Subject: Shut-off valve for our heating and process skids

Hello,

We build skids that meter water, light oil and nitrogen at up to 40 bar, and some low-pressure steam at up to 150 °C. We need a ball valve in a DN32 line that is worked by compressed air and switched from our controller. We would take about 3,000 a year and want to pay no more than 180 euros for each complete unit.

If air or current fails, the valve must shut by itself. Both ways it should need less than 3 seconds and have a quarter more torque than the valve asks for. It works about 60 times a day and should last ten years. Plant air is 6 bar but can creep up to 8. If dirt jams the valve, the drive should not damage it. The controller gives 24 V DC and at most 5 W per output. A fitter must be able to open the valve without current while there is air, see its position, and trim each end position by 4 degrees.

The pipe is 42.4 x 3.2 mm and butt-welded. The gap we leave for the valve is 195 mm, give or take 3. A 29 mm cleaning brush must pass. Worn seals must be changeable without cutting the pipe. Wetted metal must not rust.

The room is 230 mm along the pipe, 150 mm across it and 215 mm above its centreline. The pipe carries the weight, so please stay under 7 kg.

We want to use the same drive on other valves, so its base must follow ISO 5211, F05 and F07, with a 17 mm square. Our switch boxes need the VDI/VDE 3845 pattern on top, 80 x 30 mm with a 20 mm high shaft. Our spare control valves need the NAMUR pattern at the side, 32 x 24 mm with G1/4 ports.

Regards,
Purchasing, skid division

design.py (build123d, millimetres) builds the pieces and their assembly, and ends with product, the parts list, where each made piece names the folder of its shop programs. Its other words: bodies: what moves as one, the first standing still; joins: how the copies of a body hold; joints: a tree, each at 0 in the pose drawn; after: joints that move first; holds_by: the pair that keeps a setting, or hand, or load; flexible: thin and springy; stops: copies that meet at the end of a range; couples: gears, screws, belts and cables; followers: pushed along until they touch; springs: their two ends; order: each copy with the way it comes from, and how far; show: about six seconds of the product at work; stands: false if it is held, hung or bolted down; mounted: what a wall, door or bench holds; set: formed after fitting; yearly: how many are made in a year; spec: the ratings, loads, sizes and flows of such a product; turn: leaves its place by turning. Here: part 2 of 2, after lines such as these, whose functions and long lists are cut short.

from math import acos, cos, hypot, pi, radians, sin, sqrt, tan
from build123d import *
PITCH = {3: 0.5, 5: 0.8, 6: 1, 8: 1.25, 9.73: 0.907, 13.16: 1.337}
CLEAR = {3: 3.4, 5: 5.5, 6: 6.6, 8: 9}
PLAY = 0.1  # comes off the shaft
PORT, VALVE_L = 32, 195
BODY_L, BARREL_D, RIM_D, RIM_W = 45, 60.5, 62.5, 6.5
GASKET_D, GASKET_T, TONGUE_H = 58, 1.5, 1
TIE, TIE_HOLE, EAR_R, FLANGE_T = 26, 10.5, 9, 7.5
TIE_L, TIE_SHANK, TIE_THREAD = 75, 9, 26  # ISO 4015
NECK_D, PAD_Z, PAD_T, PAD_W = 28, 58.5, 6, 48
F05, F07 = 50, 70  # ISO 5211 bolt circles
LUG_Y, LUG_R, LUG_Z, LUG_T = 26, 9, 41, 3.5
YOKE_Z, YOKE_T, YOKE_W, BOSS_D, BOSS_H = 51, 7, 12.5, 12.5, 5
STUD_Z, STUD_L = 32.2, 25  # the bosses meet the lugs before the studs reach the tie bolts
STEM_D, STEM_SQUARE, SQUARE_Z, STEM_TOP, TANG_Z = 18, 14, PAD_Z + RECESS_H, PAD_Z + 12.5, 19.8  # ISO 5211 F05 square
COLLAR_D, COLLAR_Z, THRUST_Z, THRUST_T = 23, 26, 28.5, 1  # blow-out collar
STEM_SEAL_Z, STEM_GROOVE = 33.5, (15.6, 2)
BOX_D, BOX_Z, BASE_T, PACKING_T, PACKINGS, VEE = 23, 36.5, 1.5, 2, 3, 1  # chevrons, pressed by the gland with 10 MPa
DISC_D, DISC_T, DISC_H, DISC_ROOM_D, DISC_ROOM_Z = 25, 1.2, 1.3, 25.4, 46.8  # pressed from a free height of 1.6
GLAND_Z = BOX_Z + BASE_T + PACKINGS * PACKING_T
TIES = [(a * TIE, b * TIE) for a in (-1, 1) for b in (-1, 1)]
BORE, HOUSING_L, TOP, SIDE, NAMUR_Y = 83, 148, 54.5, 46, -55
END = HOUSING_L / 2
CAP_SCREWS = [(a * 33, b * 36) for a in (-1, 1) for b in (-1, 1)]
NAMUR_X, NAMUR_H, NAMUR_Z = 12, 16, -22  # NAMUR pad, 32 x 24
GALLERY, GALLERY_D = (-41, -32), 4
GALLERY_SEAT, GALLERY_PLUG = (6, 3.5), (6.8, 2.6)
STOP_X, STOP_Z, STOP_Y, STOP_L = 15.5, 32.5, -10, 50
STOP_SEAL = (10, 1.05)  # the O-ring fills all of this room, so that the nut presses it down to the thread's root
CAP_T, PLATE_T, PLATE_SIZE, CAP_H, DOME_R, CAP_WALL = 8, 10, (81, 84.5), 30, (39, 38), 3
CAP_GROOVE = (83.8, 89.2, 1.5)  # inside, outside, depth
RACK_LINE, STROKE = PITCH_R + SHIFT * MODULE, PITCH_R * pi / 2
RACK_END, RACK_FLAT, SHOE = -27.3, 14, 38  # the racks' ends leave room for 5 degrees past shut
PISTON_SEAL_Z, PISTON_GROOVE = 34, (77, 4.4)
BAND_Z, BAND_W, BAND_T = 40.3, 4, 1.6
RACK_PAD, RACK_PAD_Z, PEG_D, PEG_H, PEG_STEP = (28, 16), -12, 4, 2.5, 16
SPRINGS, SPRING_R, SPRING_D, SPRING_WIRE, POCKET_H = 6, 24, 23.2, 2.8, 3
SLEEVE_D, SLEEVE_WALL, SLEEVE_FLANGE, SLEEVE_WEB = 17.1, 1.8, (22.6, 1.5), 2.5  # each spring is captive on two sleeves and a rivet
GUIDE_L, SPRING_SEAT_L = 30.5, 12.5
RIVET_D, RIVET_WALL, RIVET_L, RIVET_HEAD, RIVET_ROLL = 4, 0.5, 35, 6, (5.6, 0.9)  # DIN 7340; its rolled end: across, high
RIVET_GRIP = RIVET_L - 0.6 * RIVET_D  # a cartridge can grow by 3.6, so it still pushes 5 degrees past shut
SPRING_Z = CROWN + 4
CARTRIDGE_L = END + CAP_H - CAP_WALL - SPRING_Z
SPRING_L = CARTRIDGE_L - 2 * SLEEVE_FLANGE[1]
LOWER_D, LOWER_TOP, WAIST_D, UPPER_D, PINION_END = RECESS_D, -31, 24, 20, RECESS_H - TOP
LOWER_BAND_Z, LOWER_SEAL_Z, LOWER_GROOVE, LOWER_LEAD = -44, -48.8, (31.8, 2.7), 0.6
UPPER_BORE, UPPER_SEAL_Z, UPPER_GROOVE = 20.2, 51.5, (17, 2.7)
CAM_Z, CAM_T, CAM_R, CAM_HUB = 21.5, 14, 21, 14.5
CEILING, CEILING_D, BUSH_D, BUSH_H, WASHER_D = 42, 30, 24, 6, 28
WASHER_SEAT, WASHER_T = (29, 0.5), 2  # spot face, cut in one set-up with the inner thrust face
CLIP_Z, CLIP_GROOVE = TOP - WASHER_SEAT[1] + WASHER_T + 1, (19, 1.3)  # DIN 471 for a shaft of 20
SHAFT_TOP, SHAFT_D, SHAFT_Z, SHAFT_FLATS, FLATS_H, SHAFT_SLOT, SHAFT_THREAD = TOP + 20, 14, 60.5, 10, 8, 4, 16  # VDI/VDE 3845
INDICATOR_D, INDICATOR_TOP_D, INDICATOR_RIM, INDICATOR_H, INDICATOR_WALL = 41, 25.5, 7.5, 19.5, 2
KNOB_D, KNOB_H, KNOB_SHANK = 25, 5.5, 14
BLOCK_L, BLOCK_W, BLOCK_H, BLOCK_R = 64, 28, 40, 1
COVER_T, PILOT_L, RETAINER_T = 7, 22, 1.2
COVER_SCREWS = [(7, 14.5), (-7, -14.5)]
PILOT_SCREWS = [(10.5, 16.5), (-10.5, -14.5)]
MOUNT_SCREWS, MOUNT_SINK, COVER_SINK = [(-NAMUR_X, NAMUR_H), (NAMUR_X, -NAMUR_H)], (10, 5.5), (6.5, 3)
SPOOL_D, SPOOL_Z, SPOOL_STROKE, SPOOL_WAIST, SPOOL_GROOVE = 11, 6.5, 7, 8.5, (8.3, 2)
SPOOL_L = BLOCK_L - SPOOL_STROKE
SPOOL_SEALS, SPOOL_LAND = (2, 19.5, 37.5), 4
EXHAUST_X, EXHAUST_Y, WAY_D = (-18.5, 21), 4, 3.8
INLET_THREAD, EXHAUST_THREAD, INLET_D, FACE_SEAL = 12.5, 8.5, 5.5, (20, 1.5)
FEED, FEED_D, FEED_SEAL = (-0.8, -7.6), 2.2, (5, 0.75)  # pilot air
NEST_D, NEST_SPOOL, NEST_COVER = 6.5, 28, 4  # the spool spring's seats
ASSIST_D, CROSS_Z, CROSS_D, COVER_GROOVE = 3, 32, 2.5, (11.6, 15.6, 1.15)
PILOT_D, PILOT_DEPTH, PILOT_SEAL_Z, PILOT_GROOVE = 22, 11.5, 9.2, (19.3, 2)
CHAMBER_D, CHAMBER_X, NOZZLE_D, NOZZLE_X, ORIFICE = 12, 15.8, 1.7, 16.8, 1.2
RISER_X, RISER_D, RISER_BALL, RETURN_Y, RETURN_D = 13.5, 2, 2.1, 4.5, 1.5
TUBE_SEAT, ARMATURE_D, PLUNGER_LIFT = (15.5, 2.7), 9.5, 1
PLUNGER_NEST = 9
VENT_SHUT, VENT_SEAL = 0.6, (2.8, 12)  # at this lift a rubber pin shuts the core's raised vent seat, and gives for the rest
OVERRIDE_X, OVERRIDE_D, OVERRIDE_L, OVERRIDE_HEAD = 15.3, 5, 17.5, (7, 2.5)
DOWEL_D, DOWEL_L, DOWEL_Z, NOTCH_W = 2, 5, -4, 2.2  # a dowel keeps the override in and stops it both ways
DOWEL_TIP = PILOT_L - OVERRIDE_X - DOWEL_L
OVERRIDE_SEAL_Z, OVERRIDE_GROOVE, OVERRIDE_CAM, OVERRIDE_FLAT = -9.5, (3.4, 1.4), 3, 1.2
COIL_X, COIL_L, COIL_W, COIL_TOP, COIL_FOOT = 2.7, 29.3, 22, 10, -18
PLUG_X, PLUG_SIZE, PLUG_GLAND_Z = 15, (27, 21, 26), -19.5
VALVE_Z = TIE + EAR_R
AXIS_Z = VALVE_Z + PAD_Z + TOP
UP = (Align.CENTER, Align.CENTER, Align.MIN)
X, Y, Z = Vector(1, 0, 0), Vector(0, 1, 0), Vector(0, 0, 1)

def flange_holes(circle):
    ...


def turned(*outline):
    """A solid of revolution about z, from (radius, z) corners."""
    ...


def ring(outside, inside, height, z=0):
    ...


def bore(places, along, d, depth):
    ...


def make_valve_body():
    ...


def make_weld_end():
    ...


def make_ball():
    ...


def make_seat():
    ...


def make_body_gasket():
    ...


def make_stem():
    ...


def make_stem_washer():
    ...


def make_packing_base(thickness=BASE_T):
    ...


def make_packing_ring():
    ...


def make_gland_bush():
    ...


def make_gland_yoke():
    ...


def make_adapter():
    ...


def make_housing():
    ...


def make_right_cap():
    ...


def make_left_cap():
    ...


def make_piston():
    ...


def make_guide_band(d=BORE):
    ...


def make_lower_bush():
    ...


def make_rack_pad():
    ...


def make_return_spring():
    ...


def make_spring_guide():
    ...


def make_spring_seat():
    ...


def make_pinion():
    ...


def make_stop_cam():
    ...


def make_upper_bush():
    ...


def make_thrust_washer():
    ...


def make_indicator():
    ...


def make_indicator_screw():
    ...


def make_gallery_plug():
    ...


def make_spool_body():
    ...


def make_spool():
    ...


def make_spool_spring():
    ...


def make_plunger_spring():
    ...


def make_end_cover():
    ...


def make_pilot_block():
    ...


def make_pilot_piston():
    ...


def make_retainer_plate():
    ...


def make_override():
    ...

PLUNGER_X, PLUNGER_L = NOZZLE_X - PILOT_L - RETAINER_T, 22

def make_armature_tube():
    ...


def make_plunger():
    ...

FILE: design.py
def coil_blades():
    with BuildPart() as blades:  # industrial form B: two poles and earth
        with Locations((PLUG_X + 5, -5.5, COIL_FOOT - 7), (PLUG_X + 5, 5.5, COIL_FOOT - 7), Location((PLUG_X - 7, 0, COIL_FOOT - 7), 90)):
            Box(5, 0.8, 7, align=UP)
    return blades.part


def make_coil():
    with BuildPart() as coil:
        with BuildSketch(Plane.YZ.offset(COIL_X)):
            with Locations((0, (COIL_TOP + COIL_FOOT) / 2)):
                RectangleRounded(COIL_W, COIL_TOP - COIL_FOOT, 2)
        extrude(amount=COIL_L - COIL_X)
        add(Plane.YZ * ring(16, 0, COIL_X))
        add(coil_blades())
        bore([(0, 0, 0)], X, ARMATURE_D + 0.2, COIL_L)
        bore([(PLUG_X, 0, COIL_FOOT)], Z, 3, 10)
    return coil.part


def fluted(d, height, flutes):
    with BuildPart() as grip:
        with BuildSketch() as outline:
            Circle(d / 2)
            with PolarLocations(d / 2 + 2.3, flutes):
                Circle(3.5, mode=Mode.SUBTRACT)
            fillet(outline.vertices(), 0.8)
        extrude(amount=height)
    return grip.part


def make_coil_nut():
    with BuildPart() as nut:
        Cylinder(9, 3, align=UP)
        add(Pos(0, 0, 3) * fluted(20, 5.5, 8))
        bore([(0, 0, 0)], Z, 8, 9)
    return nut.part


def make_plug_insert():
    length, width, _ = PLUG_SIZE
    with BuildPart() as insert:
        with BuildSketch(Plane((PLUG_X, 0, COIL_FOOT))):  # with its gasket
            RectangleRounded(length, width, 1.5)
        extrude(amount=-1.5)
        with Locations((PLUG_X, 0, COIL_FOOT - 16)):
            Box(length - 3, width - 3, 15, align=UP)
        add(coil_blades(), mode=Mode.SUBTRACT)
        bore([(PLUG_X, 0, COIL_FOOT)], -Z, CLEAR[3], 16)
    return insert.part


def make_plug_housing():
    length, width, height = PLUG_SIZE
    with BuildPart() as plug:
        with BuildSketch():
            RectangleRounded(length, width, 1.5)
        extrude(amount=-height)
        with BuildSketch(*[Plane((0, s * width / 2, 9 - height), x_dir=X, z_dir=-s * Y) for s in (-1, 1)]):  # sunk panels
            RectangleRounded(length - 5, 13, 2)
        extrude(amount=0.3, mode=Mode.SUBTRACT)
        gland = Plane((-length / 2, 0, PLUG_GLAND_Z), z_dir=-X)
        add(gland * turned((0, -1), (6, -1), (6, 0), (8.5, 2), (8.5, 12), (0, 12)))
        with Locations((0, 0, 1.5 - height)):
            Box(length - 3, width - 3, height, align=UP, mode=Mode.SUBTRACT)
            Cylinder(4, height - 16, align=UP)
        add(gland * turned((0, -2), (4, -2), (4, 2), (6.5, 2), (6.5, 12), (0, 12)), mode=Mode.SUBTRACT)
        bore([(0, 0, -height)], Z, CLEAR[3], height)
        bore([(0, 0, -height)], Z, 6, 3)
    return plug.part


def make_plug_gland():
    with BuildPart() as gland:
        add(fluted(18, 6.5, 6))
        add(ring(13, 0, 9, -9))
        bore([(0, 0, -9)], Z, 9.5, 16)
    return gland.part


# ---- Standard parts

def hexagon(across, height):
    corner = across / sqrt(3)
    with BuildPart() as head:
        with BuildSketch():
            RegularPolygon(corner, 6)
        extrude(amount=height)
        r, edge = across / 2 - 0.1, 0.06 * across
        add(turned((0, 0), (r, 0), (corner + 0.1, edge), (corner + 0.1, height - edge), (r, height), (0, height)), mode=Mode.INTERSECT)
    return head.part


def shank(d, length):
    return turned((0, -length), (0.4 * d, -length), (d / 2, 0.1 * d - length), (d / 2, 0), (0, 0))


def make_hex_bolt(d, length, across, height):
    with BuildPart() as bolt:
        add([hexagon(across, height), shank(d, length)])
    return bolt.part


def make_tie_bolt():
    with BuildPart() as bolt:
        add(make_hex_bolt(10, TIE_L, 16, 6.4))
        add(ring(11, TIE_SHANK, TIE_L - TIE_THREAD - 5, TIE_THREAD - TIE_L), mode=Mode.SUBTRACT)
    return bolt.part


def make_rivet():
    hole = RIVET_D - 2 * RIVET_WALL
    with BuildPart() as rivet:
        add(ring(RIVET_ROLL[0], hole, RIVET_ROLL[1]))
        fillet(rivet.edges().group_by(Axis.Z)[-1], RIVET_WALL)
        add(ring(RIVET_D, hole, RIVET_GRIP, -RIVET_GRIP))
        add(ring(RIVET_HEAD, hole, RIVET_WALL, -RIVET_GRIP - RIVET_WALL))
    return rivet.part


def make_nut(d, across, height, collar=0):
    with BuildPart() as nut:
        add(hexagon(across, height))
        if collar:
            Cylinder(across / 2 - 0.4, height + collar, align=UP)
            fillet(nut.edges().sort_by(Axis.Z)[-1], collar / 2)
        bore([(0, 0, 0)], Z, d, height + collar)
    return nut.part


def make_socket_screw(d, length, head, key):
    with BuildPart() as screw:
        Cylinder(head / 2, d, align=UP)
        fillet(screw.edges().sort_by(Axis.Z)[-1], 0.1 * d)
        with BuildSketch(Plane.XY.offset(d)):
            RegularPolygon(key / sqrt(3), 6)
        extrude(amount=-0.55 * d, mode=Mode.SUBTRACT)
        add(shank(d, length))
    return screw.part


def make_pan_screw(length):
    with BuildPart() as screw:
        Cylinder(2.8, 2.4, align=UP)
        fillet(screw.edges().sort_by(Axis.Z)[-1], 1.3)
        with BuildSketch(Plane.XY.offset(1)):
            Rectangle(3, 0.7)
            Rectangle(0.7, 3)
        extrude(amount=2, mode=Mode.SUBTRACT)
        add(shank(3, length))
    return screw.part


def make_spring_washer():
    with BuildPart() as washer:
        add(ring(18.1, 10.2, 2.2))
        with Locations(Location((9, 0, 1.1), (30, 0, 0))):
            Box(9, 0.5, 9, mode=Mode.SUBTRACT)
    return washer.part


def make_disc_spring():
    inside = STEM_D / 2 + PLAY
    return turned((DISC_D / 2, 0), (DISC_D / 2, DISC_T), (inside, DISC_H), (inside, DISC_H - DISC_T))


def make_circlip():
    with BuildPart() as clip:
        with BuildSketch():
            with Locations((0, 0.5)):
                Circle(11.6)
            with Locations((0, -10.5)):
                RectangleRounded(11.6, 5.4, 1.5)
                Rectangle(3.6, 8, mode=Mode.SUBTRACT)
            Circle(CLIP_GROOVE[0] / 2, mode=Mode.SUBTRACT)
            with Locations((-3.8, -10.9), (3.8, -10.9)):
                Circle(1, mode=Mode.SUBTRACT)
        extrude(amount=1.2)
    return clip.part


O_RINGS = {"Stem O-ring": (15.5, 1.5), "Piston O-ring": (77, 3.5), "Cap O-ring": (85, 2), "Lower O-ring": (31.5, 2), "Upper O-ring": (17, 2),
           "Stop O-ring": (7, 1.5), "Port O-ring": (16, 2), "Spool O-ring": (8, 1.5), "Pilot O-ring": (19, 1.5), "Feed O-ring": (3, 1),
           "Cover O-ring": (12.5, 1.5), "Tube O-ring": (12.5, 1.5), "Override O-ring": (3.2, 1)}  # bore, cord


def make_o_ring(name):
    inside, cord = O_RINGS[name + " O-ring"]
    with BuildPart() as seal:
        Torus((inside + cord) / 2, cord / 2)
    return seal.part


VALVE, ACTUATOR = Pos(0, 0, VALVE_Z), Pos(0, 0, AXIS_Z)
SOLENOID = ACTUATOR * Pos(0, NAMUR_Y - BLOCK_W / 2, NAMUR_Z)
PILOT = SOLENOID * Pos(BLOCK_L / 2, 0, 0)
COIL = PILOT * Pos(PILOT_L + RETAINER_T, 0, 0)
PLUG = COIL * Pos(PLUG_X, 0, COIL_FOOT - 1.5)
RIGHT, FRONT, DOWN = Plane.YZ.location, Rot(90, 0, 0), Rot(180, 0, 0)  # where a piece's z points
LEFT = Rot(0, 0, 180) * RIGHT
SIDES = (RIGHT, LEFT)
SPOOL = SOLENOID * Pos(SPOOL_STROKE - BLOCK_L / 2, 0, SPOOL_Z) * RIGHT
OVERRIDE = PILOT * Pos(OVERRIDE_X, 0, BLOCK_H / 2) * Rot(0, 0, -90)
PLUNGER = COIL * Pos(PLUNGER_X, 0, 0) * RIGHT * Rot(0, 0, 90)
CARTRIDGES = [ACTUATOR * side * Pos(0, 0, SPRING_Z) * place for side in SIDES for place in PolarLocations(SPRING_R, SPRINGS)]

if __name__ == "__main__":
    weld_end, piston, spring = make_weld_end(), make_piston(), make_return_spring()
    guide, spring_seat, rivet = make_spring_guide(), make_spring_seat(), make_rivet()
    ear = BODY_L / 2 + FLANGE_T
    assembly = Compound(children=[
        VALVE * make_valve_body(),  # Valve body-1
        *[VALVE * side * Pos(0, 0, BODY_L / 2) * weld_end for side in SIDES],  # Weld end
        VALVE * make_ball(),  # Ball-1
        *[VALVE * side * Pos(0, 0, BODY_L / 2) * DOWN * make_seat() for side in SIDES],  # Seat
        *[VALVE * side * Pos(0, 0, BODY_L / 2 - TONGUE_H - GASKET_T) * make_body_gasket() for side in SIDES],  # Body gasket
        *[VALVE * LEFT * Pos(x, y, ear) * Rot(0, 0, 15) * make_tie_bolt() for x, y in TIES],  # Tie bolt
        *[VALVE * RIGHT * Pos(x, y, ear) * make_spring_washer() for x, y in TIES],  # Spring washer
        *[VALVE * RIGHT * Pos(x, y, ear + 2.2) * Rot(0, 0, 15) * make_nut(10, 16, 8.4) for x, y in TIES],  # Tie nut
        VALVE * make_stem(),  # Stem-1
        VALVE * Pos(0, 0, THRUST_Z) * make_stem_washer(),  # Stem washer-1
        VALVE * Pos(0, 0, STEM_SEAL_Z) * make_o_ring("Stem"),  # Stem O-ring-1
        VALVE * Pos(0, 0, BOX_Z) * make_packing_base(),  # Packing base-1
        *[VALVE * Pos(0, 0, BOX_Z + BASE_T + k * PACKING_T) * make_packing_ring() for k in range(PACKINGS)],  # Packing ring
        VALVE * Pos(0, 0, GLAND_Z) * make_gland_bush(),  # Gland bush-1
        *[VALVE * place * make_disc_spring() for place in (Pos(0, 0, YOKE_Z - DISC_H) * DOWN, Pos(0, 0, YOKE_Z - DISC_H))],  # Disc spring
        VALVE * Pos(0, 0, YOKE_Z) * make_gland_yoke(),  # Gland yoke-1
        *[VALVE * Pos(0, y, STUD_Z + STUD_L) * shank(8, STUD_L) for y in (-LUG_Y, LUG_Y)],  # Gland stud
        *[VALVE * Pos(0, y, LUG_Z) * DOWN * make_nut(8, 13, 5.5, 2.5) for y in (-LUG_Y, LUG_Y)],  # Gland nut
        VALVE * Pos(0, 0, SQUARE_Z) * make_adapter(),  # Adapter-1
        *[VALVE * Pos(x, y, PAD_Z - PAD_T) * DOWN * Rot(0, 0, 30) * make_hex_bolt(6, 16, 10, 4) for x, y in flange_holes(F05)],  # Mounting bolt
        ACTUATOR * make_housing(),  # Housing-1
        ACTUATOR * RIGHT * Pos(0, 0, END) * make_right_cap(),  # Right cap-1
        ACTUATOR * LEFT * Pos(0, 0, END) * make_left_cap(),  # Left cap-1
        *[ACTUATOR * side * Pos(0, 0, END + CAP_GROOVE[2] / 2) * make_o_ring("Cap") for side in SIDES],  # Cap O-ring
        *[ACTUATOR * side * Pos(x, y, END + PLATE_T) * make_hex_bolt(6, 45, 10, 4) for side in SIDES for x, y in CAP_SCREWS],  # Cap screw
        *[ACTUATOR * Pos(0, *GALLERY) * side * Pos(0, 0, END - GALLERY_SEAT[1]) * make_gallery_plug() for side in SIDES],  # Gallery plug
        *[ACTUATOR * side * piston for side in SIDES],  # Piston
        *[ACTUATOR * side * Pos(0, 0, PISTON_SEAL_Z) * make_o_ring("Piston") for side in SIDES],  # Piston O-ring
        *[ACTUATOR * side * Pos(0, 0, BAND_Z) * Rot(0, 0, -90) * make_guide_band() for side in SIDES],  # Guide band
        *[ACTUATOR * side * Pos(-SHOE, 0, RACK_PAD_Z) * Rot(0, -90, 0) * make_rack_pad() for side in SIDES],  # Rack pad
        *[place * Pos(0, 0, SLEEVE_FLANGE[1]) * spring for place in CARTRIDGES],  # Return spring
        *[place * guide for place in CARTRIDGES],  # Spring guide
        *[place * Pos(0, 0, CARTRIDGE_L) * DOWN * spring_seat for place in CARTRIDGES],  # Spring seat
        *[place * Pos(0, 0, CARTRIDGE_L - SPRING_SEAT_L + SLEEVE_WEB) * rivet for place in CARTRIDGES],  # Cartridge rivet
        ACTUATOR * make_pinion(),  # Pinion-1
        ACTUATOR * Pos(0, 0, CAM_Z) * make_stop_cam(),  # Stop cam-1
        ACTUATOR * Pos(0, 0, CEILING) * make_upper_bush(),  # Upper bush-1
        ACTUATOR * Pos(0, 0, LOWER_BAND_Z) * make_lower_bush(),  # Lower bush-1
        ACTUATOR * Pos(0, 0, UPPER_SEAL_Z) * make_o_ring("Upper"),  # Upper O-ring-1
        ACTUATOR * Pos(0, 0, LOWER_SEAL_Z) * make_o_ring("Lower"),  # Lower O-ring-1
        ACTUATOR * Pos(0, 0, TOP - WASHER_SEAT[1]) * make_thrust_washer(),  # Thrust washer-1
        ACTUATOR * Pos(0, 0, CLIP_Z - 1) * ring(WASHER_D, UPPER_D, 1),  # Shim ring-1
        ACTUATOR * Pos(0, 0, CLIP_Z) * make_circlip(),  # Circlip-1
        ACTUATOR * Pos(0, 0, SHAFT_TOP - INDICATOR_H) * make_indicator(),  # Indicator-1
        ACTUATOR * Pos(0, 0, SHAFT_TOP) * make_indicator_screw(),  # Indicator screw-1
        *[ACTUATOR * Pos(x, STOP_Y - STOP_L, STOP_Z) * FRONT * Rot(0, 0, 20) * make_hex_bolt(8, STOP_L, 13, 5.3) for x in (STOP_X, -STOP_X)],  # Stop screw
        *[ACTUATOR * Pos(x, -SIDE, STOP_Z) * FRONT * Rot(0, 0, 30) * make_nut(8, 13, 6.8) for x in (STOP_X, -STOP_X)],  # Stop nut
        *[ACTUATOR * Pos(x, STOP_SEAL[1] / 2 - SIDE, STOP_Z) * FRONT * make_o_ring("Stop") for x in (STOP_X, -STOP_X)],  # Stop O-ring
        SOLENOID * make_spool_body(),  # Spool body-1
        *[SOLENOID * Pos(x, (BLOCK_W - FACE_SEAL[1]) / 2, 0) * FRONT * make_o_ring("Port") for x in (-NAMUR_X, NAMUR_X)],  # Port O-ring
        *[SOLENOID * Pos(x, MOUNT_SINK[1] - BLOCK_W / 2, z) * FRONT * make_socket_screw(5, 30, 8.5, 4) for x, z in MOUNT_SCREWS],  # Body screw
        SPOOL * make_spool(),  # Spool-1
        *[SPOOL * Pos(0, 0, z) * make_o_ring("Spool") for z in SPOOL_SEALS],  # Spool O-ring
        SPOOL * Pos(0, 0, -SPOOL_STROKE - NEST_COVER) * make_spool_spring(),  # Spool spring-1
        SOLENOID * Pos(-BLOCK_L / 2, 0, 0) * make_end_cover(),  # End cover-1
        SPOOL * Pos(0, 0, -SPOOL_STROKE - COVER_GROOVE[2] / 2) * make_o_ring("Cover"),  # Cover O-ring-1
        *[SOLENOID * Pos(COVER_SINK[1] - COVER_T - BLOCK_L / 2, y, z) * LEFT * make_pan_screw(10) for y, z in COVER_SCREWS],  # Cover screw
        SPOOL * Pos(0, 0, SPOOL_L) * make_pilot_piston(),  # Pilot piston-1
        SPOOL * Pos(0, 0, SPOOL_L + PILOT_SEAL_Z) * make_o_ring("Pilot"),  # Pilot O-ring-1
        PILOT * make_pilot_block(),  # Pilot block-1
        PILOT * Pos(-FEED_SEAL[1] / 2, *FEED) * RIGHT * make_o_ring("Feed"),  # Feed O-ring-1
        PILOT * Pos(RISER_X, 0, 2.5 - BLOCK_H / 2) * Sphere(RISER_BALL / 2),  # Sealing ball-1
        PILOT * Pos(OVERRIDE_X + DOWEL_TIP, 0, BLOCK_H / 2 + DOWEL_Z) * RIGHT * ring(DOWEL_D, 0, DOWEL_L),  # Dowel-1
        OVERRIDE * make_override(),  # Override-1
        OVERRIDE * Pos(0, 0, OVERRIDE_SEAL_Z) * make_o_ring("Override"),  # Override O-ring-1
        PILOT * Pos(PILOT_L - TUBE_SEAT[1] + 0.6, 0, 0) * RIGHT * make_o_ring("Tube"),  # Tube O-ring-1
        PILOT * Pos(PILOT_L, 0, 0) * RIGHT * make_retainer_plate(),  # Retainer plate-1
        *[COIL * Pos(0, y, z) * RIGHT * make_pan_screw(30) for y, z in PILOT_SCREWS],  # Pilot screw
        COIL * make_armature_tube(),  # Armature tube-1
        PLUNGER * make_plunger(),  # Plunger-1
        PLUNGER * ring(4, 0, 1.5, -0.2),  # Plunger seal-1
        PLUNGER * ring(VENT_SEAL[0], 0, VENT_SEAL[1], PLUNGER_L - VENT_SEAL[1]),  # Vent seal-1
        PLUNGER * Pos(0, 0, PLUNGER_L - PLUNGER_NEST) * make_plunger_spring(),  # Plunger spring-1
        COIL * make_coil(),  # Coil-1
        COIL * Pos(COIL_L, 0, 0) * RIGHT * make_coil_nut(),  # Coil nut-1
        COIL * make_plug_insert(),  # Plug insert-1
        PLUG * make_plug_housing(),  # Plug housing-1
        PLUG * Pos(-PLUG_SIZE[0] / 2 - 12, 0, PLUG_GLAND_Z) * LEFT * make_plug_gland(),  # Plug gland-1
        PLUG * Pos(0, 0, 3 - PLUG_SIZE[2]) * DOWN * make_pan_screw(30),  # Plug screw-1
    ])


def made(name, material, finish, **more):
    return {name: {"folder": name.lower().replace(" ", "_"), "material": material, "finish": finish, **more}}


def stainless(name):
    return {"bought": name, "material": STAINLESS, "finish": "stainless steel"}


def thread(male, d, start, end, pitch=None):
    return {"male": male, "d": d, "pitch": pitch or PITCH[d], "from": start, "to": end}


def at(place, x=0, y=0, z=0):
    return [round(v, 3) for v in (place * Pos(x, y, z)).position]


def copies(name, last, first=1):
    return [f"{name}-{k}" for k in range(first, last + 1)]


def put(names, way, travel):
    return {"put": [names] if isinstance(names, str) else names, "from": way, "travel": travel}


STAINLESS, POM, BLACK, WHITE, RED = "stainless steel 304", "acetal (POM)", "black plastic", "white plastic", "#d81e26 paint"
ANODISED = "black anodised"
DUPLEX = "stainless steel 1.4462"  # holds the full torque at 8 bar if the ball jams
OPERATOR, CONNECTOR = "3/2 solenoid pilot operator 22 mm, 24 V DC 3 W", "valve plug, industrial form B, with terminals, gasket and cable gland"
PISTONS = ((1, "right piston", X), (2, "left piston", -X))
STOPS = ((1, "shut stop", STOP_X), (2, "open stop", -STOP_X))
STOP_TURN = round(360 * STOP_X * tan(radians(5)) / PITCH[8])  # each screw sets its end of the travel by 5 degrees either way
NUT_TURN = STOP_TURN + 180
INLET, CENTRE, END_ROOM = at(SOLENOID, z=2 - BLOCK_H / 2), at(ACTUATOR, -22, 0, -25), at(ACTUATOR, END + 10)
EXHAUSTS = [at(SOLENOID, x, EXHAUST_Y, 2 - BLOCK_H / 2) for x in EXHAUST_X]
PILOT_ROOM, PILOT_VENT = at(PILOT, NOZZLE_X + 1, z=-5), at(COIL, COIL_L)

product = {
    "name": "Pneumatically actuated ball valve DN32",
    "yearly": 3000,
    "pieces": {
        **made("Valve body", STAINLESS, "stainless steel"),
        **made("Weld end", STAINLESS, "stainless steel"),
        **made("Ball", DUPLEX, "polished stainless steel"),
        **made("Seat", "PTFE", WHITE),
        **made("Body gasket", "PTFE", WHITE),
        **made("Stem", DUPLEX, "stainless steel"),
        **made("Stem washer", "PTFE", WHITE),
        **made("Packing base", "PTFE", WHITE),
        **made("Packing ring", "PTFE", WHITE),
        **made("Gland bush", STAINLESS, "stainless steel"),
        **made("Gland yoke", STAINLESS, "stainless steel", threads=[thread(False, 8, [0, y, -BOSS_H], [0, y, YOKE_T]) for y in (-LUG_Y, LUG_Y)]),
        **made("Adapter", DUPLEX, "stainless steel"),
        **made("Housing", "aluminium 6063-T6", "aluminium",
               threads=[thread(False, 8, [x, STOP_SEAL[1] - SIDE, STOP_Z], [x, -SIDE / 2, STOP_Z]) for x in (-STOP_X, STOP_X)]),
        **made("Right cap", "aluminium A380", RED),
        **made("Left cap", "aluminium A380", RED),
        **made("Piston", "aluminium A380", "aluminium"),
        **made("Guide band", POM, WHITE, flexible=True),
        **made("Lower bush", POM, WHITE, flexible=True),
        **made("Rack pad", POM, WHITE),
        **made("Return spring", "spring steel", "dark green paint"),
        **made("Spring guide", "PA6-GF30", BLACK),
        **made("Spring seat", "PA6-GF30", BLACK),
        **made("Pinion", "steel C45", "nickel", threads=[thread(False, 6, [0, 0, SHAFT_TOP], [0, 0, SHAFT_TOP - SHAFT_THREAD])]),
        **made("Stop cam", "steel C45", "blackened steel"),
        **made("Upper bush", "phosphor bronze", "bronze"),
        **made("Thrust washer", POM, BLACK),
        **made("Indicator", "ABS", BLACK),
        **made("Indicator screw", "ABS", BLACK, threads=[thread(True, 6, [0, 0, 0], [0, 0, -KNOB_SHANK])]),
        **made("Gallery plug", "rubber NBR", "black rubber"),
        **made("Spool body", "aluminium 6061-T6", ANODISED),
        **made("Spool", "aluminium 6061-T6", "aluminium"),
        **made("Spool spring", STAINLESS, "stainless steel"),
        **made("End cover", "aluminium 6061-T6", ANODISED),
        **made("Pilot block", "aluminium 6061-T6", ANODISED),
        **made("Pilot piston", POM, WHITE),
        **made("Retainer plate", STAINLESS, "stainless steel"),
        **made("Override", "brass C360", "nickel"),
        "Tie bolt": stainless("hexagon bolt with reduced shank, ISO 4015 M10 x 75, A2-70") | {"threads": [thread(True, 10, [0, 0, TIE_THREAD - TIE_L], [0, 0, -TIE_L], 1.5)]},
        "Tie nut": stainless("ISO4032 M10"),
        "Spring washer": stainless("spring lock washer M10, DIN 127 B, 10.2 x 18.1 x 2.2"),
        "Gland nut": stainless("low nylon-insert nut DIN 985 M8") | {"threads": [thread(False, 8, [0, 0, 0], [0, 0, 8])]},
        "Cartridge rivet": {"bought": f"tubular rivet {RIVET_D} x {RIVET_WALL} x {RIVET_L}, DIN 7340, brass", "material": "brass C260", "finish": "brass", "set": True},
        "Gland stud": stainless("ROD M8x25"),  # studs and mounting bolts are set with thread lock
        "Disc spring": stainless("disc spring for valve packings, 25 x 18.2 x 1.2, free height 1.6, 1600 N"),
        "Mounting bolt": {"bought": "ISO4017 M6x16", "finish": "zinc steel"}, "Cap screw": stainless("ISO4017 M6x45"),  # long enough to hold the cap until the springs are captive
        "Stop screw": stainless("ISO4017 M8x50"), "Stop nut": stainless("ISO4032 M8"),
        "Shim ring": stainless("shim ring 20 x 28 x 1, DIN 988"), "Circlip": stainless("shaft circlip DIN 471 20 x 1.2, groove 19 x 1.3") | {"flexible": True},
        "Body screw": stainless("ISO4762 M5x30"), "Cover screw": stainless("ISO7045 M3x10"),
        "Pilot screw": stainless("ISO7045 M3x30"), "Plug screw": stainless("ISO7045 M3x30"), "Dowel": stainless("ISO2338 2x5"), "Sealing ball": stainless(f"BALL {RISER_BALL}"),
        **{name: {"bought": f"ORING {d}x{cord}", "material": "rubber FKM" if name == "Stem O-ring" else "rubber NBR"} for name, (d, cord) in O_RINGS.items()},
        "Armature tube": {"bought": OPERATOR, "material": "stainless steel 430", "finish": "stainless steel", "grams": 14,
                          "threads": [thread(True, 8, [0, 0, COIL_L - 1], [0, 0, COIL_L + 7], 0.75)]},
        "Plunger": {"bought": OPERATOR, "material": "stainless steel 430", "finish": "stainless steel", "grams": 7},
        **{name: {"bought": OPERATOR, "material": "rubber NBR", "finish": "black rubber"} for name in ("Plunger seal", "Vent seal")},
        **made("Plunger spring", STAINLESS, "stainless steel"),
        "Coil": {"bought": OPERATOR, "material": "PA6", "finish": BLACK, "grams": 55,
                 "threads": [thread(False, 3, [PLUG_X, 0, COIL_FOOT], [PLUG_X, 0, COIL_FOOT + 10])]},
        "Coil nut": {"bought": "fluted coil nut M8x0.75", "material": "PA6", "finish": BLACK, "grams": 2, "threads": [thread(False, 8, [0, 0, 0], [0, 0, 8.5], 0.75)]},
        "Plug insert": {"bought": CONNECTOR, "material": "PA6", "finish": BLACK, "grams": 9},
        "Plug housing": {"bought": CONNECTOR, "material": "PC", "finish": "clear", "grams": 7},
        "Plug gland": {"bought": CONNECTOR, "material": "PA6", "finish": BLACK, "grams": 2},
    },
    "bodies": {
        "frame": ["Valve body-1"],
        "shaft": ["Pinion-1", "Stop cam-1", "Lower bush-1", "Upper O-ring-1", "Lower O-ring-1", "Shim ring-1", "Circlip-1", "Indicator-1",
                  "Indicator screw-1", "Adapter-1", "Stem-1", "Stem O-ring-1", "Ball-1"],  # the ball also floats along its slot
        **{body: [f"{name}-{k}" for name in ("Piston", "Piston O-ring", "Guide band", "Rack pad")] + copies("Spring guide", SPRINGS * k, SPRINGS * (k - 1) + 1)
           for k, body, _ in PISTONS},
        **{f"{stop} {name}": [f"Stop {name}-{k}"] for k, stop, _ in STOPS for name in ("screw", "nut")},
        "spool": ["Spool-1", *copies("Spool O-ring", 3), "Pilot piston-1", "Pilot O-ring-1"],  # the piston only bears on the spool
        "plunger": ["Plunger-1", "Plunger seal-1", "Vent seal-1"],
        "override": ["Override-1", "Override O-ring-1"],
    },
    "joins": [["Sealing ball-1", "Pilot block-1", "press"], *[[name, "Housing-1", "press"] for name in ("Upper bush-1", *copies("Gallery plug", 2))]],
    "joints": [
        # with the stop screws backed out the shaft turns from -5 to 95; its range and the pistons' are those as set
        {"name": "turn", "type": "hinge", "on": "frame", "moves": "shaft", "at": at(ACTUATOR), "axis": Z, "range": [0, 90]},
        *[{"name": body, "type": "slide", "on": "frame", "moves": body, "at": at(ACTUATOR), "axis": way, "range": [0, STROKE]} for _, body, way in PISTONS],
        # the setting range; screws and nuts can be run right off
        *[{"type": "screw", "at": at(ACTUATOR, x, STOP_Y, STOP_Z), "axis": Y, "pitch": PITCH[8], **joint} for k, stop, x in STOPS for joint in (
            {"name": f"{stop} screw", "on": "frame", "moves": f"{stop} screw", "range": [-STOP_TURN, STOP_TURN],
             "after": {"turn": 45, f"{stop} nut": -NUT_TURN}, "holds_by": [f"Stop nut-{k}", "Housing-1"]},
            {"name": f"{stop} nut", "on": f"{stop} screw", "moves": f"{stop} nut", "range": [-NUT_TURN, 0]})],
        {"name": "spool", "type": "slide", "on": "frame", "moves": "spool", "at": at(SPOOL), "axis": -X, "range": [0, SPOOL_STROKE]},
        {"name": "plunger", "type": "slide", "on": "frame", "moves": "plunger", "at": at(PLUNGER), "axis": X, "range": [0, PLUNGER_LIFT]},
        {"name": "override", "type": "hinge", "on": "frame", "moves": "override", "at": at(OVERRIDE), "axis": Z, "range": [0, 90],
         "holds_by": ["Override O-ring-1", "Pilot block-1"]},
    ],
    "stops": [{"joint": "turn", "at": 0, "between": ["Stop cam-1", "Stop screw-1"]}, {"joint": "turn", "at": 90, "between": ["Stop cam-1", "Stop screw-2"]},
              {"joint": "spool", "at": 0, "between": ["Pilot piston-1", "Pilot block-1"]}, {"joint": "spool", "at": SPOOL_STROKE, "between": ["Spool-1", "End cover-1"]},
              *[{"joint": "override", "at": angle, "between": ["Override-1", "Dowel-1"]} for angle in (0, 90)],
              *[{"joint": f"{stop} nut", "at": 0, "between": [f"Stop nut-{k}", "Housing-1"]} for k, stop, _ in STOPS]],
    "couples": [{"follows": body, "drive": "turn", "ratio": STROKE / 90, "between": [f"Piston-{k}", "Pinion-1"]} for k, body, _ in PISTONS],
    "followers": [{"joint": "plunger", "between": ["Plunger-1", "Override-1"], "toward": -1}],  # the coil lifts it too
    "springs": [
        *[{"copy": f"Return spring-{k + 1}", "from": [PISTONS[k // SPRINGS][1], at(place, z=SLEEVE_FLANGE[1])],
           "to": ["frame", at(place, z=SLEEVE_FLANGE[1] + SPRING_L)]} for k, place in enumerate(CARTRIDGES)],
        {"copy": "Spool spring-1", "from": ["frame", at(SPOOL, z=-SPOOL_STROKE - NEST_COVER)], "to": ["spool", at(SPOOL, z=NEST_SPOOL)]},
        {"copy": "Plunger spring-1", "from": ["plunger", at(PLUNGER, z=PLUNGER_L - PLUNGER_NEST)], "to": ["frame", at(PLUNGER, z=PLUNGER_L + PLUNGER_LIFT)]},
    ],
    "order": [
        {"put": ["Valve body-1"]},
        {"group": "stem", "steps": [{"put": ["Stem-1"]}, put("Stem washer-1", Z, 50), put("Stem O-ring-1", Z, 50)]},
        {"put": ["@stem"], "path": [[0, 0, -45.6], [60, 0, 0]]},
        *[put(name, Z, 40) for name in ("Packing base-1", *copies("Packing ring", PACKINGS), "Gland bush-1", *copies("Disc spring", 2), "Gland yoke-1")],
        put(copies("Gland stud", 2), Z, 40), *[{"put": [f"Gland nut-{k}"], "path": [[0, 0, -9.6], [0, y, 0]]} for k, y in ((1, -30), (2, 30))],
        put("Ball-1", X, 60),
        *[put(f"{name}-{k}", way, 30) for k, _, way in PISTONS for name in ("Seat", "Body gasket", "Weld end")],
        put(copies("Tie bolt", 4), -X, 80), put(copies("Spring washer", 4), X, 20), put(copies("Tie nut", 4), X, 20),
        {"group": "actuator", "steps": [
            {"put": ["Housing-1"]},
            put("Upper bush-1", -Z, 110),
            put("Stop cam-1", X, 100),
            {"group": "pinion", "steps": [{"put": ["Pinion-1"]}, put("Lower bush-1", -Z, 20), put("Lower O-ring-1", -Z, 20), put("Upper O-ring-1", Z, 30)]},
            put("@pinion", -Z, 135),
            *[put(name, Z, 30) for name in ("Thrust washer-1", "Shim ring-1", "Circlip-1")],
            *[step for k, body, way in PISTONS for step in (
                {"group": body, "steps": [{"put": [f"Piston-{k}"]}, put(f"Piston O-ring-{k}", way, 30), put(f"Guide band-{k}", way, 30),
                                          put(f"Rack pad-{k}", way.cross(Z), 10)]},
                put("@" + body, way, 110))],  # both racks are drawn in together by turning the pinion
            *[step for k in range(1, 2 * SPRINGS + 1) for way in [X if k <= SPRINGS else -X] for step in (
                {"group": f"cartridge {k}", "steps": [{"put": [f"Spring seat-{k}"]},
                                                      *[put(f"{name}-{k}", -way, 70) for name in ("Return spring", "Spring guide", "Cartridge rivet")]]},
                put(f"@cartridge {k}", way, 80))],
            *[put(names, way, 80) for k, body, way in PISTONS for names in (
                f"Gallery plug-{k}", f"Cap O-ring-{k}", ("Right cap-1", "Left cap-1")[k - 1], copies("Cap screw", 4 * k, 4 * k - 3))],
            *[step for k, stop, _ in STOPS for step in (
                {"group": stop, "steps": [{"put": [f"Stop screw-{k}"]}, put(f"Stop nut-{k}", Y, 50), put(f"Stop O-ring-{k}", Y, 50)]},
                put("@" + stop, -Y, 60))],
            put("Indicator-1", Z, 30), put("Indicator screw-1", Z, 30)]},
        put("Adapter-1", Z, 20), put("@actuator", Z, 30),
        *[{"put": [f"Mounting bolt-{k}"], "path": [[0, 0, -16.2], [-x / 20, 0, 0], [0, 4 * y, 0]]} for k, (x, y) in enumerate(flange_holes(F05), 1)],
        {"group": "solenoid valve", "steps": [
            {"put": ["Spool body-1"]},
            {"group": "spool", "steps": [{"put": ["Spool-1"]}, *[put(name, X, 60) for name in copies("Spool O-ring", 3)]]},
            put("@spool", -X, 70), put("Spool spring-1", -X, 40), put("Cover O-ring-1", -X, 10),
            put("End cover-1", -X, 20), put(copies("Cover screw", 2), -X, 20),
            {"group": "pilot", "steps": [
                {"put": ["Pilot block-1"]}, put("Sealing ball-1", -Z, 10),
                {"group": "pilot piston", "steps": [{"put": ["Pilot piston-1"]}, put("Pilot O-ring-1", X, 10)]}, put("@pilot piston", -X, 20),
                {"group": "override", "steps": [{"put": ["Override-1"]}, put("Override O-ring-1", -Z, 10)]}, put("@override", Z, 20), put("Dowel-1", X, 10)]},
            put("Feed O-ring-1", X, 10), put("@pilot", X, 20), put("Tube O-ring-1", X, 10),
            put(["Plunger-1", "Plunger seal-1", "Vent seal-1"], X, 30), put("Plunger spring-1", X, 30), put("Armature tube-1", X, 30),
            put("Retainer plate-1", X, 50), put(copies("Pilot screw", 2), X, 40), put("Coil-1", X, 50), put("Coil nut-1", X, 20),
            put(["Plug insert-1", "Plug housing-1", "Plug gland-1"], -Z, 20), put("Plug screw-1", -Z, 40),
            put(copies("Port O-ring", 2), Y, 10)]},
        put("@solenoid valve", -Y, 30), put(copies("Body screw", 2), -Y, 40),
    ],
    "show": [{"move": {"override": 90}, "seconds": 0.6}, {"move": {"spool": SPOOL_STROKE}, "seconds": 0.3}, {"move": {"turn": 90}, "seconds": 2},
             {"move": {"override": 0}, "seconds": 0.8}, {"move": {"spool": 0}, "seconds": 0.3}, {"move": {"turn": 0}, "seconds": 2}],
    "stands": False,
    "mounted": copies("Weld end", 2),

    "spec": {
        "volts": 24, "watts": 3, "size": [208, 129, 228], "grams": 5900,
        "mates": [["Housing-1", "F05 actuator"], ["Valve body-1", "F05 valve top"], ["Housing-1", "NAMUR pad"], ["Spool body-1", "NAMUR valve"],
                  ["Spool body-1", "G1/4 port"], ["Spool body-1", "G1/8 port"]],
        # 6 bar gives the two pistons 6490 N; the springs take 2010 to 3780 N of it, and shut the valve with that
        "work": [{"drive": "right piston", "by": "fluid", "out": "turn", "travel": 90, "newtons": 22500, "rated": 6490},
                 {"drive": "right piston", "by": "spring", "out": "turn", "travel": 90, "newtons": 22500}],
        "loads": [{"in": "Valve body-1", "bar": 40}, {"in": "Housing-1", "bar": 8}, {"joint": "right piston", "newtons": 4330},
                  {"joint": "turn", "newton_metres": 93}],
        "flows": [
            {"of": "water", "bar": 40, "in": at(VALVE, 3 - VALVE_L / 2), "out": at(VALVE, VALVE_L / 2 - 3), "open": {"turn": 90}, "shut": {"turn": 0}, "bore": PORT},
            {"of": "air", "bar": 6, "in": INLET, "out": CENTRE, "open": {"spool": SPOOL_STROKE}, "shut": {"spool": 0}},
            {"of": "air", "bar": 6, "in": CENTRE, "out": EXHAUSTS[0], "open": {"spool": 0}, "shut": {"spool": SPOOL_STROKE}},
            {"of": "air", "bar": 6, "in": END_ROOM, "out": EXHAUSTS[1], "open": {"spool": SPOOL_STROKE}},
            {"of": "air", "bar": 6, "in": INLET, "out": PILOT_ROOM, "open": {"override": 90}, "shut": {"override": 0}},
            {"of": "air", "bar": 6, "in": PILOT_ROOM, "out": PILOT_VENT, "open": {"override": 0}, "shut": {"override": 90}},
        ],
    },
}
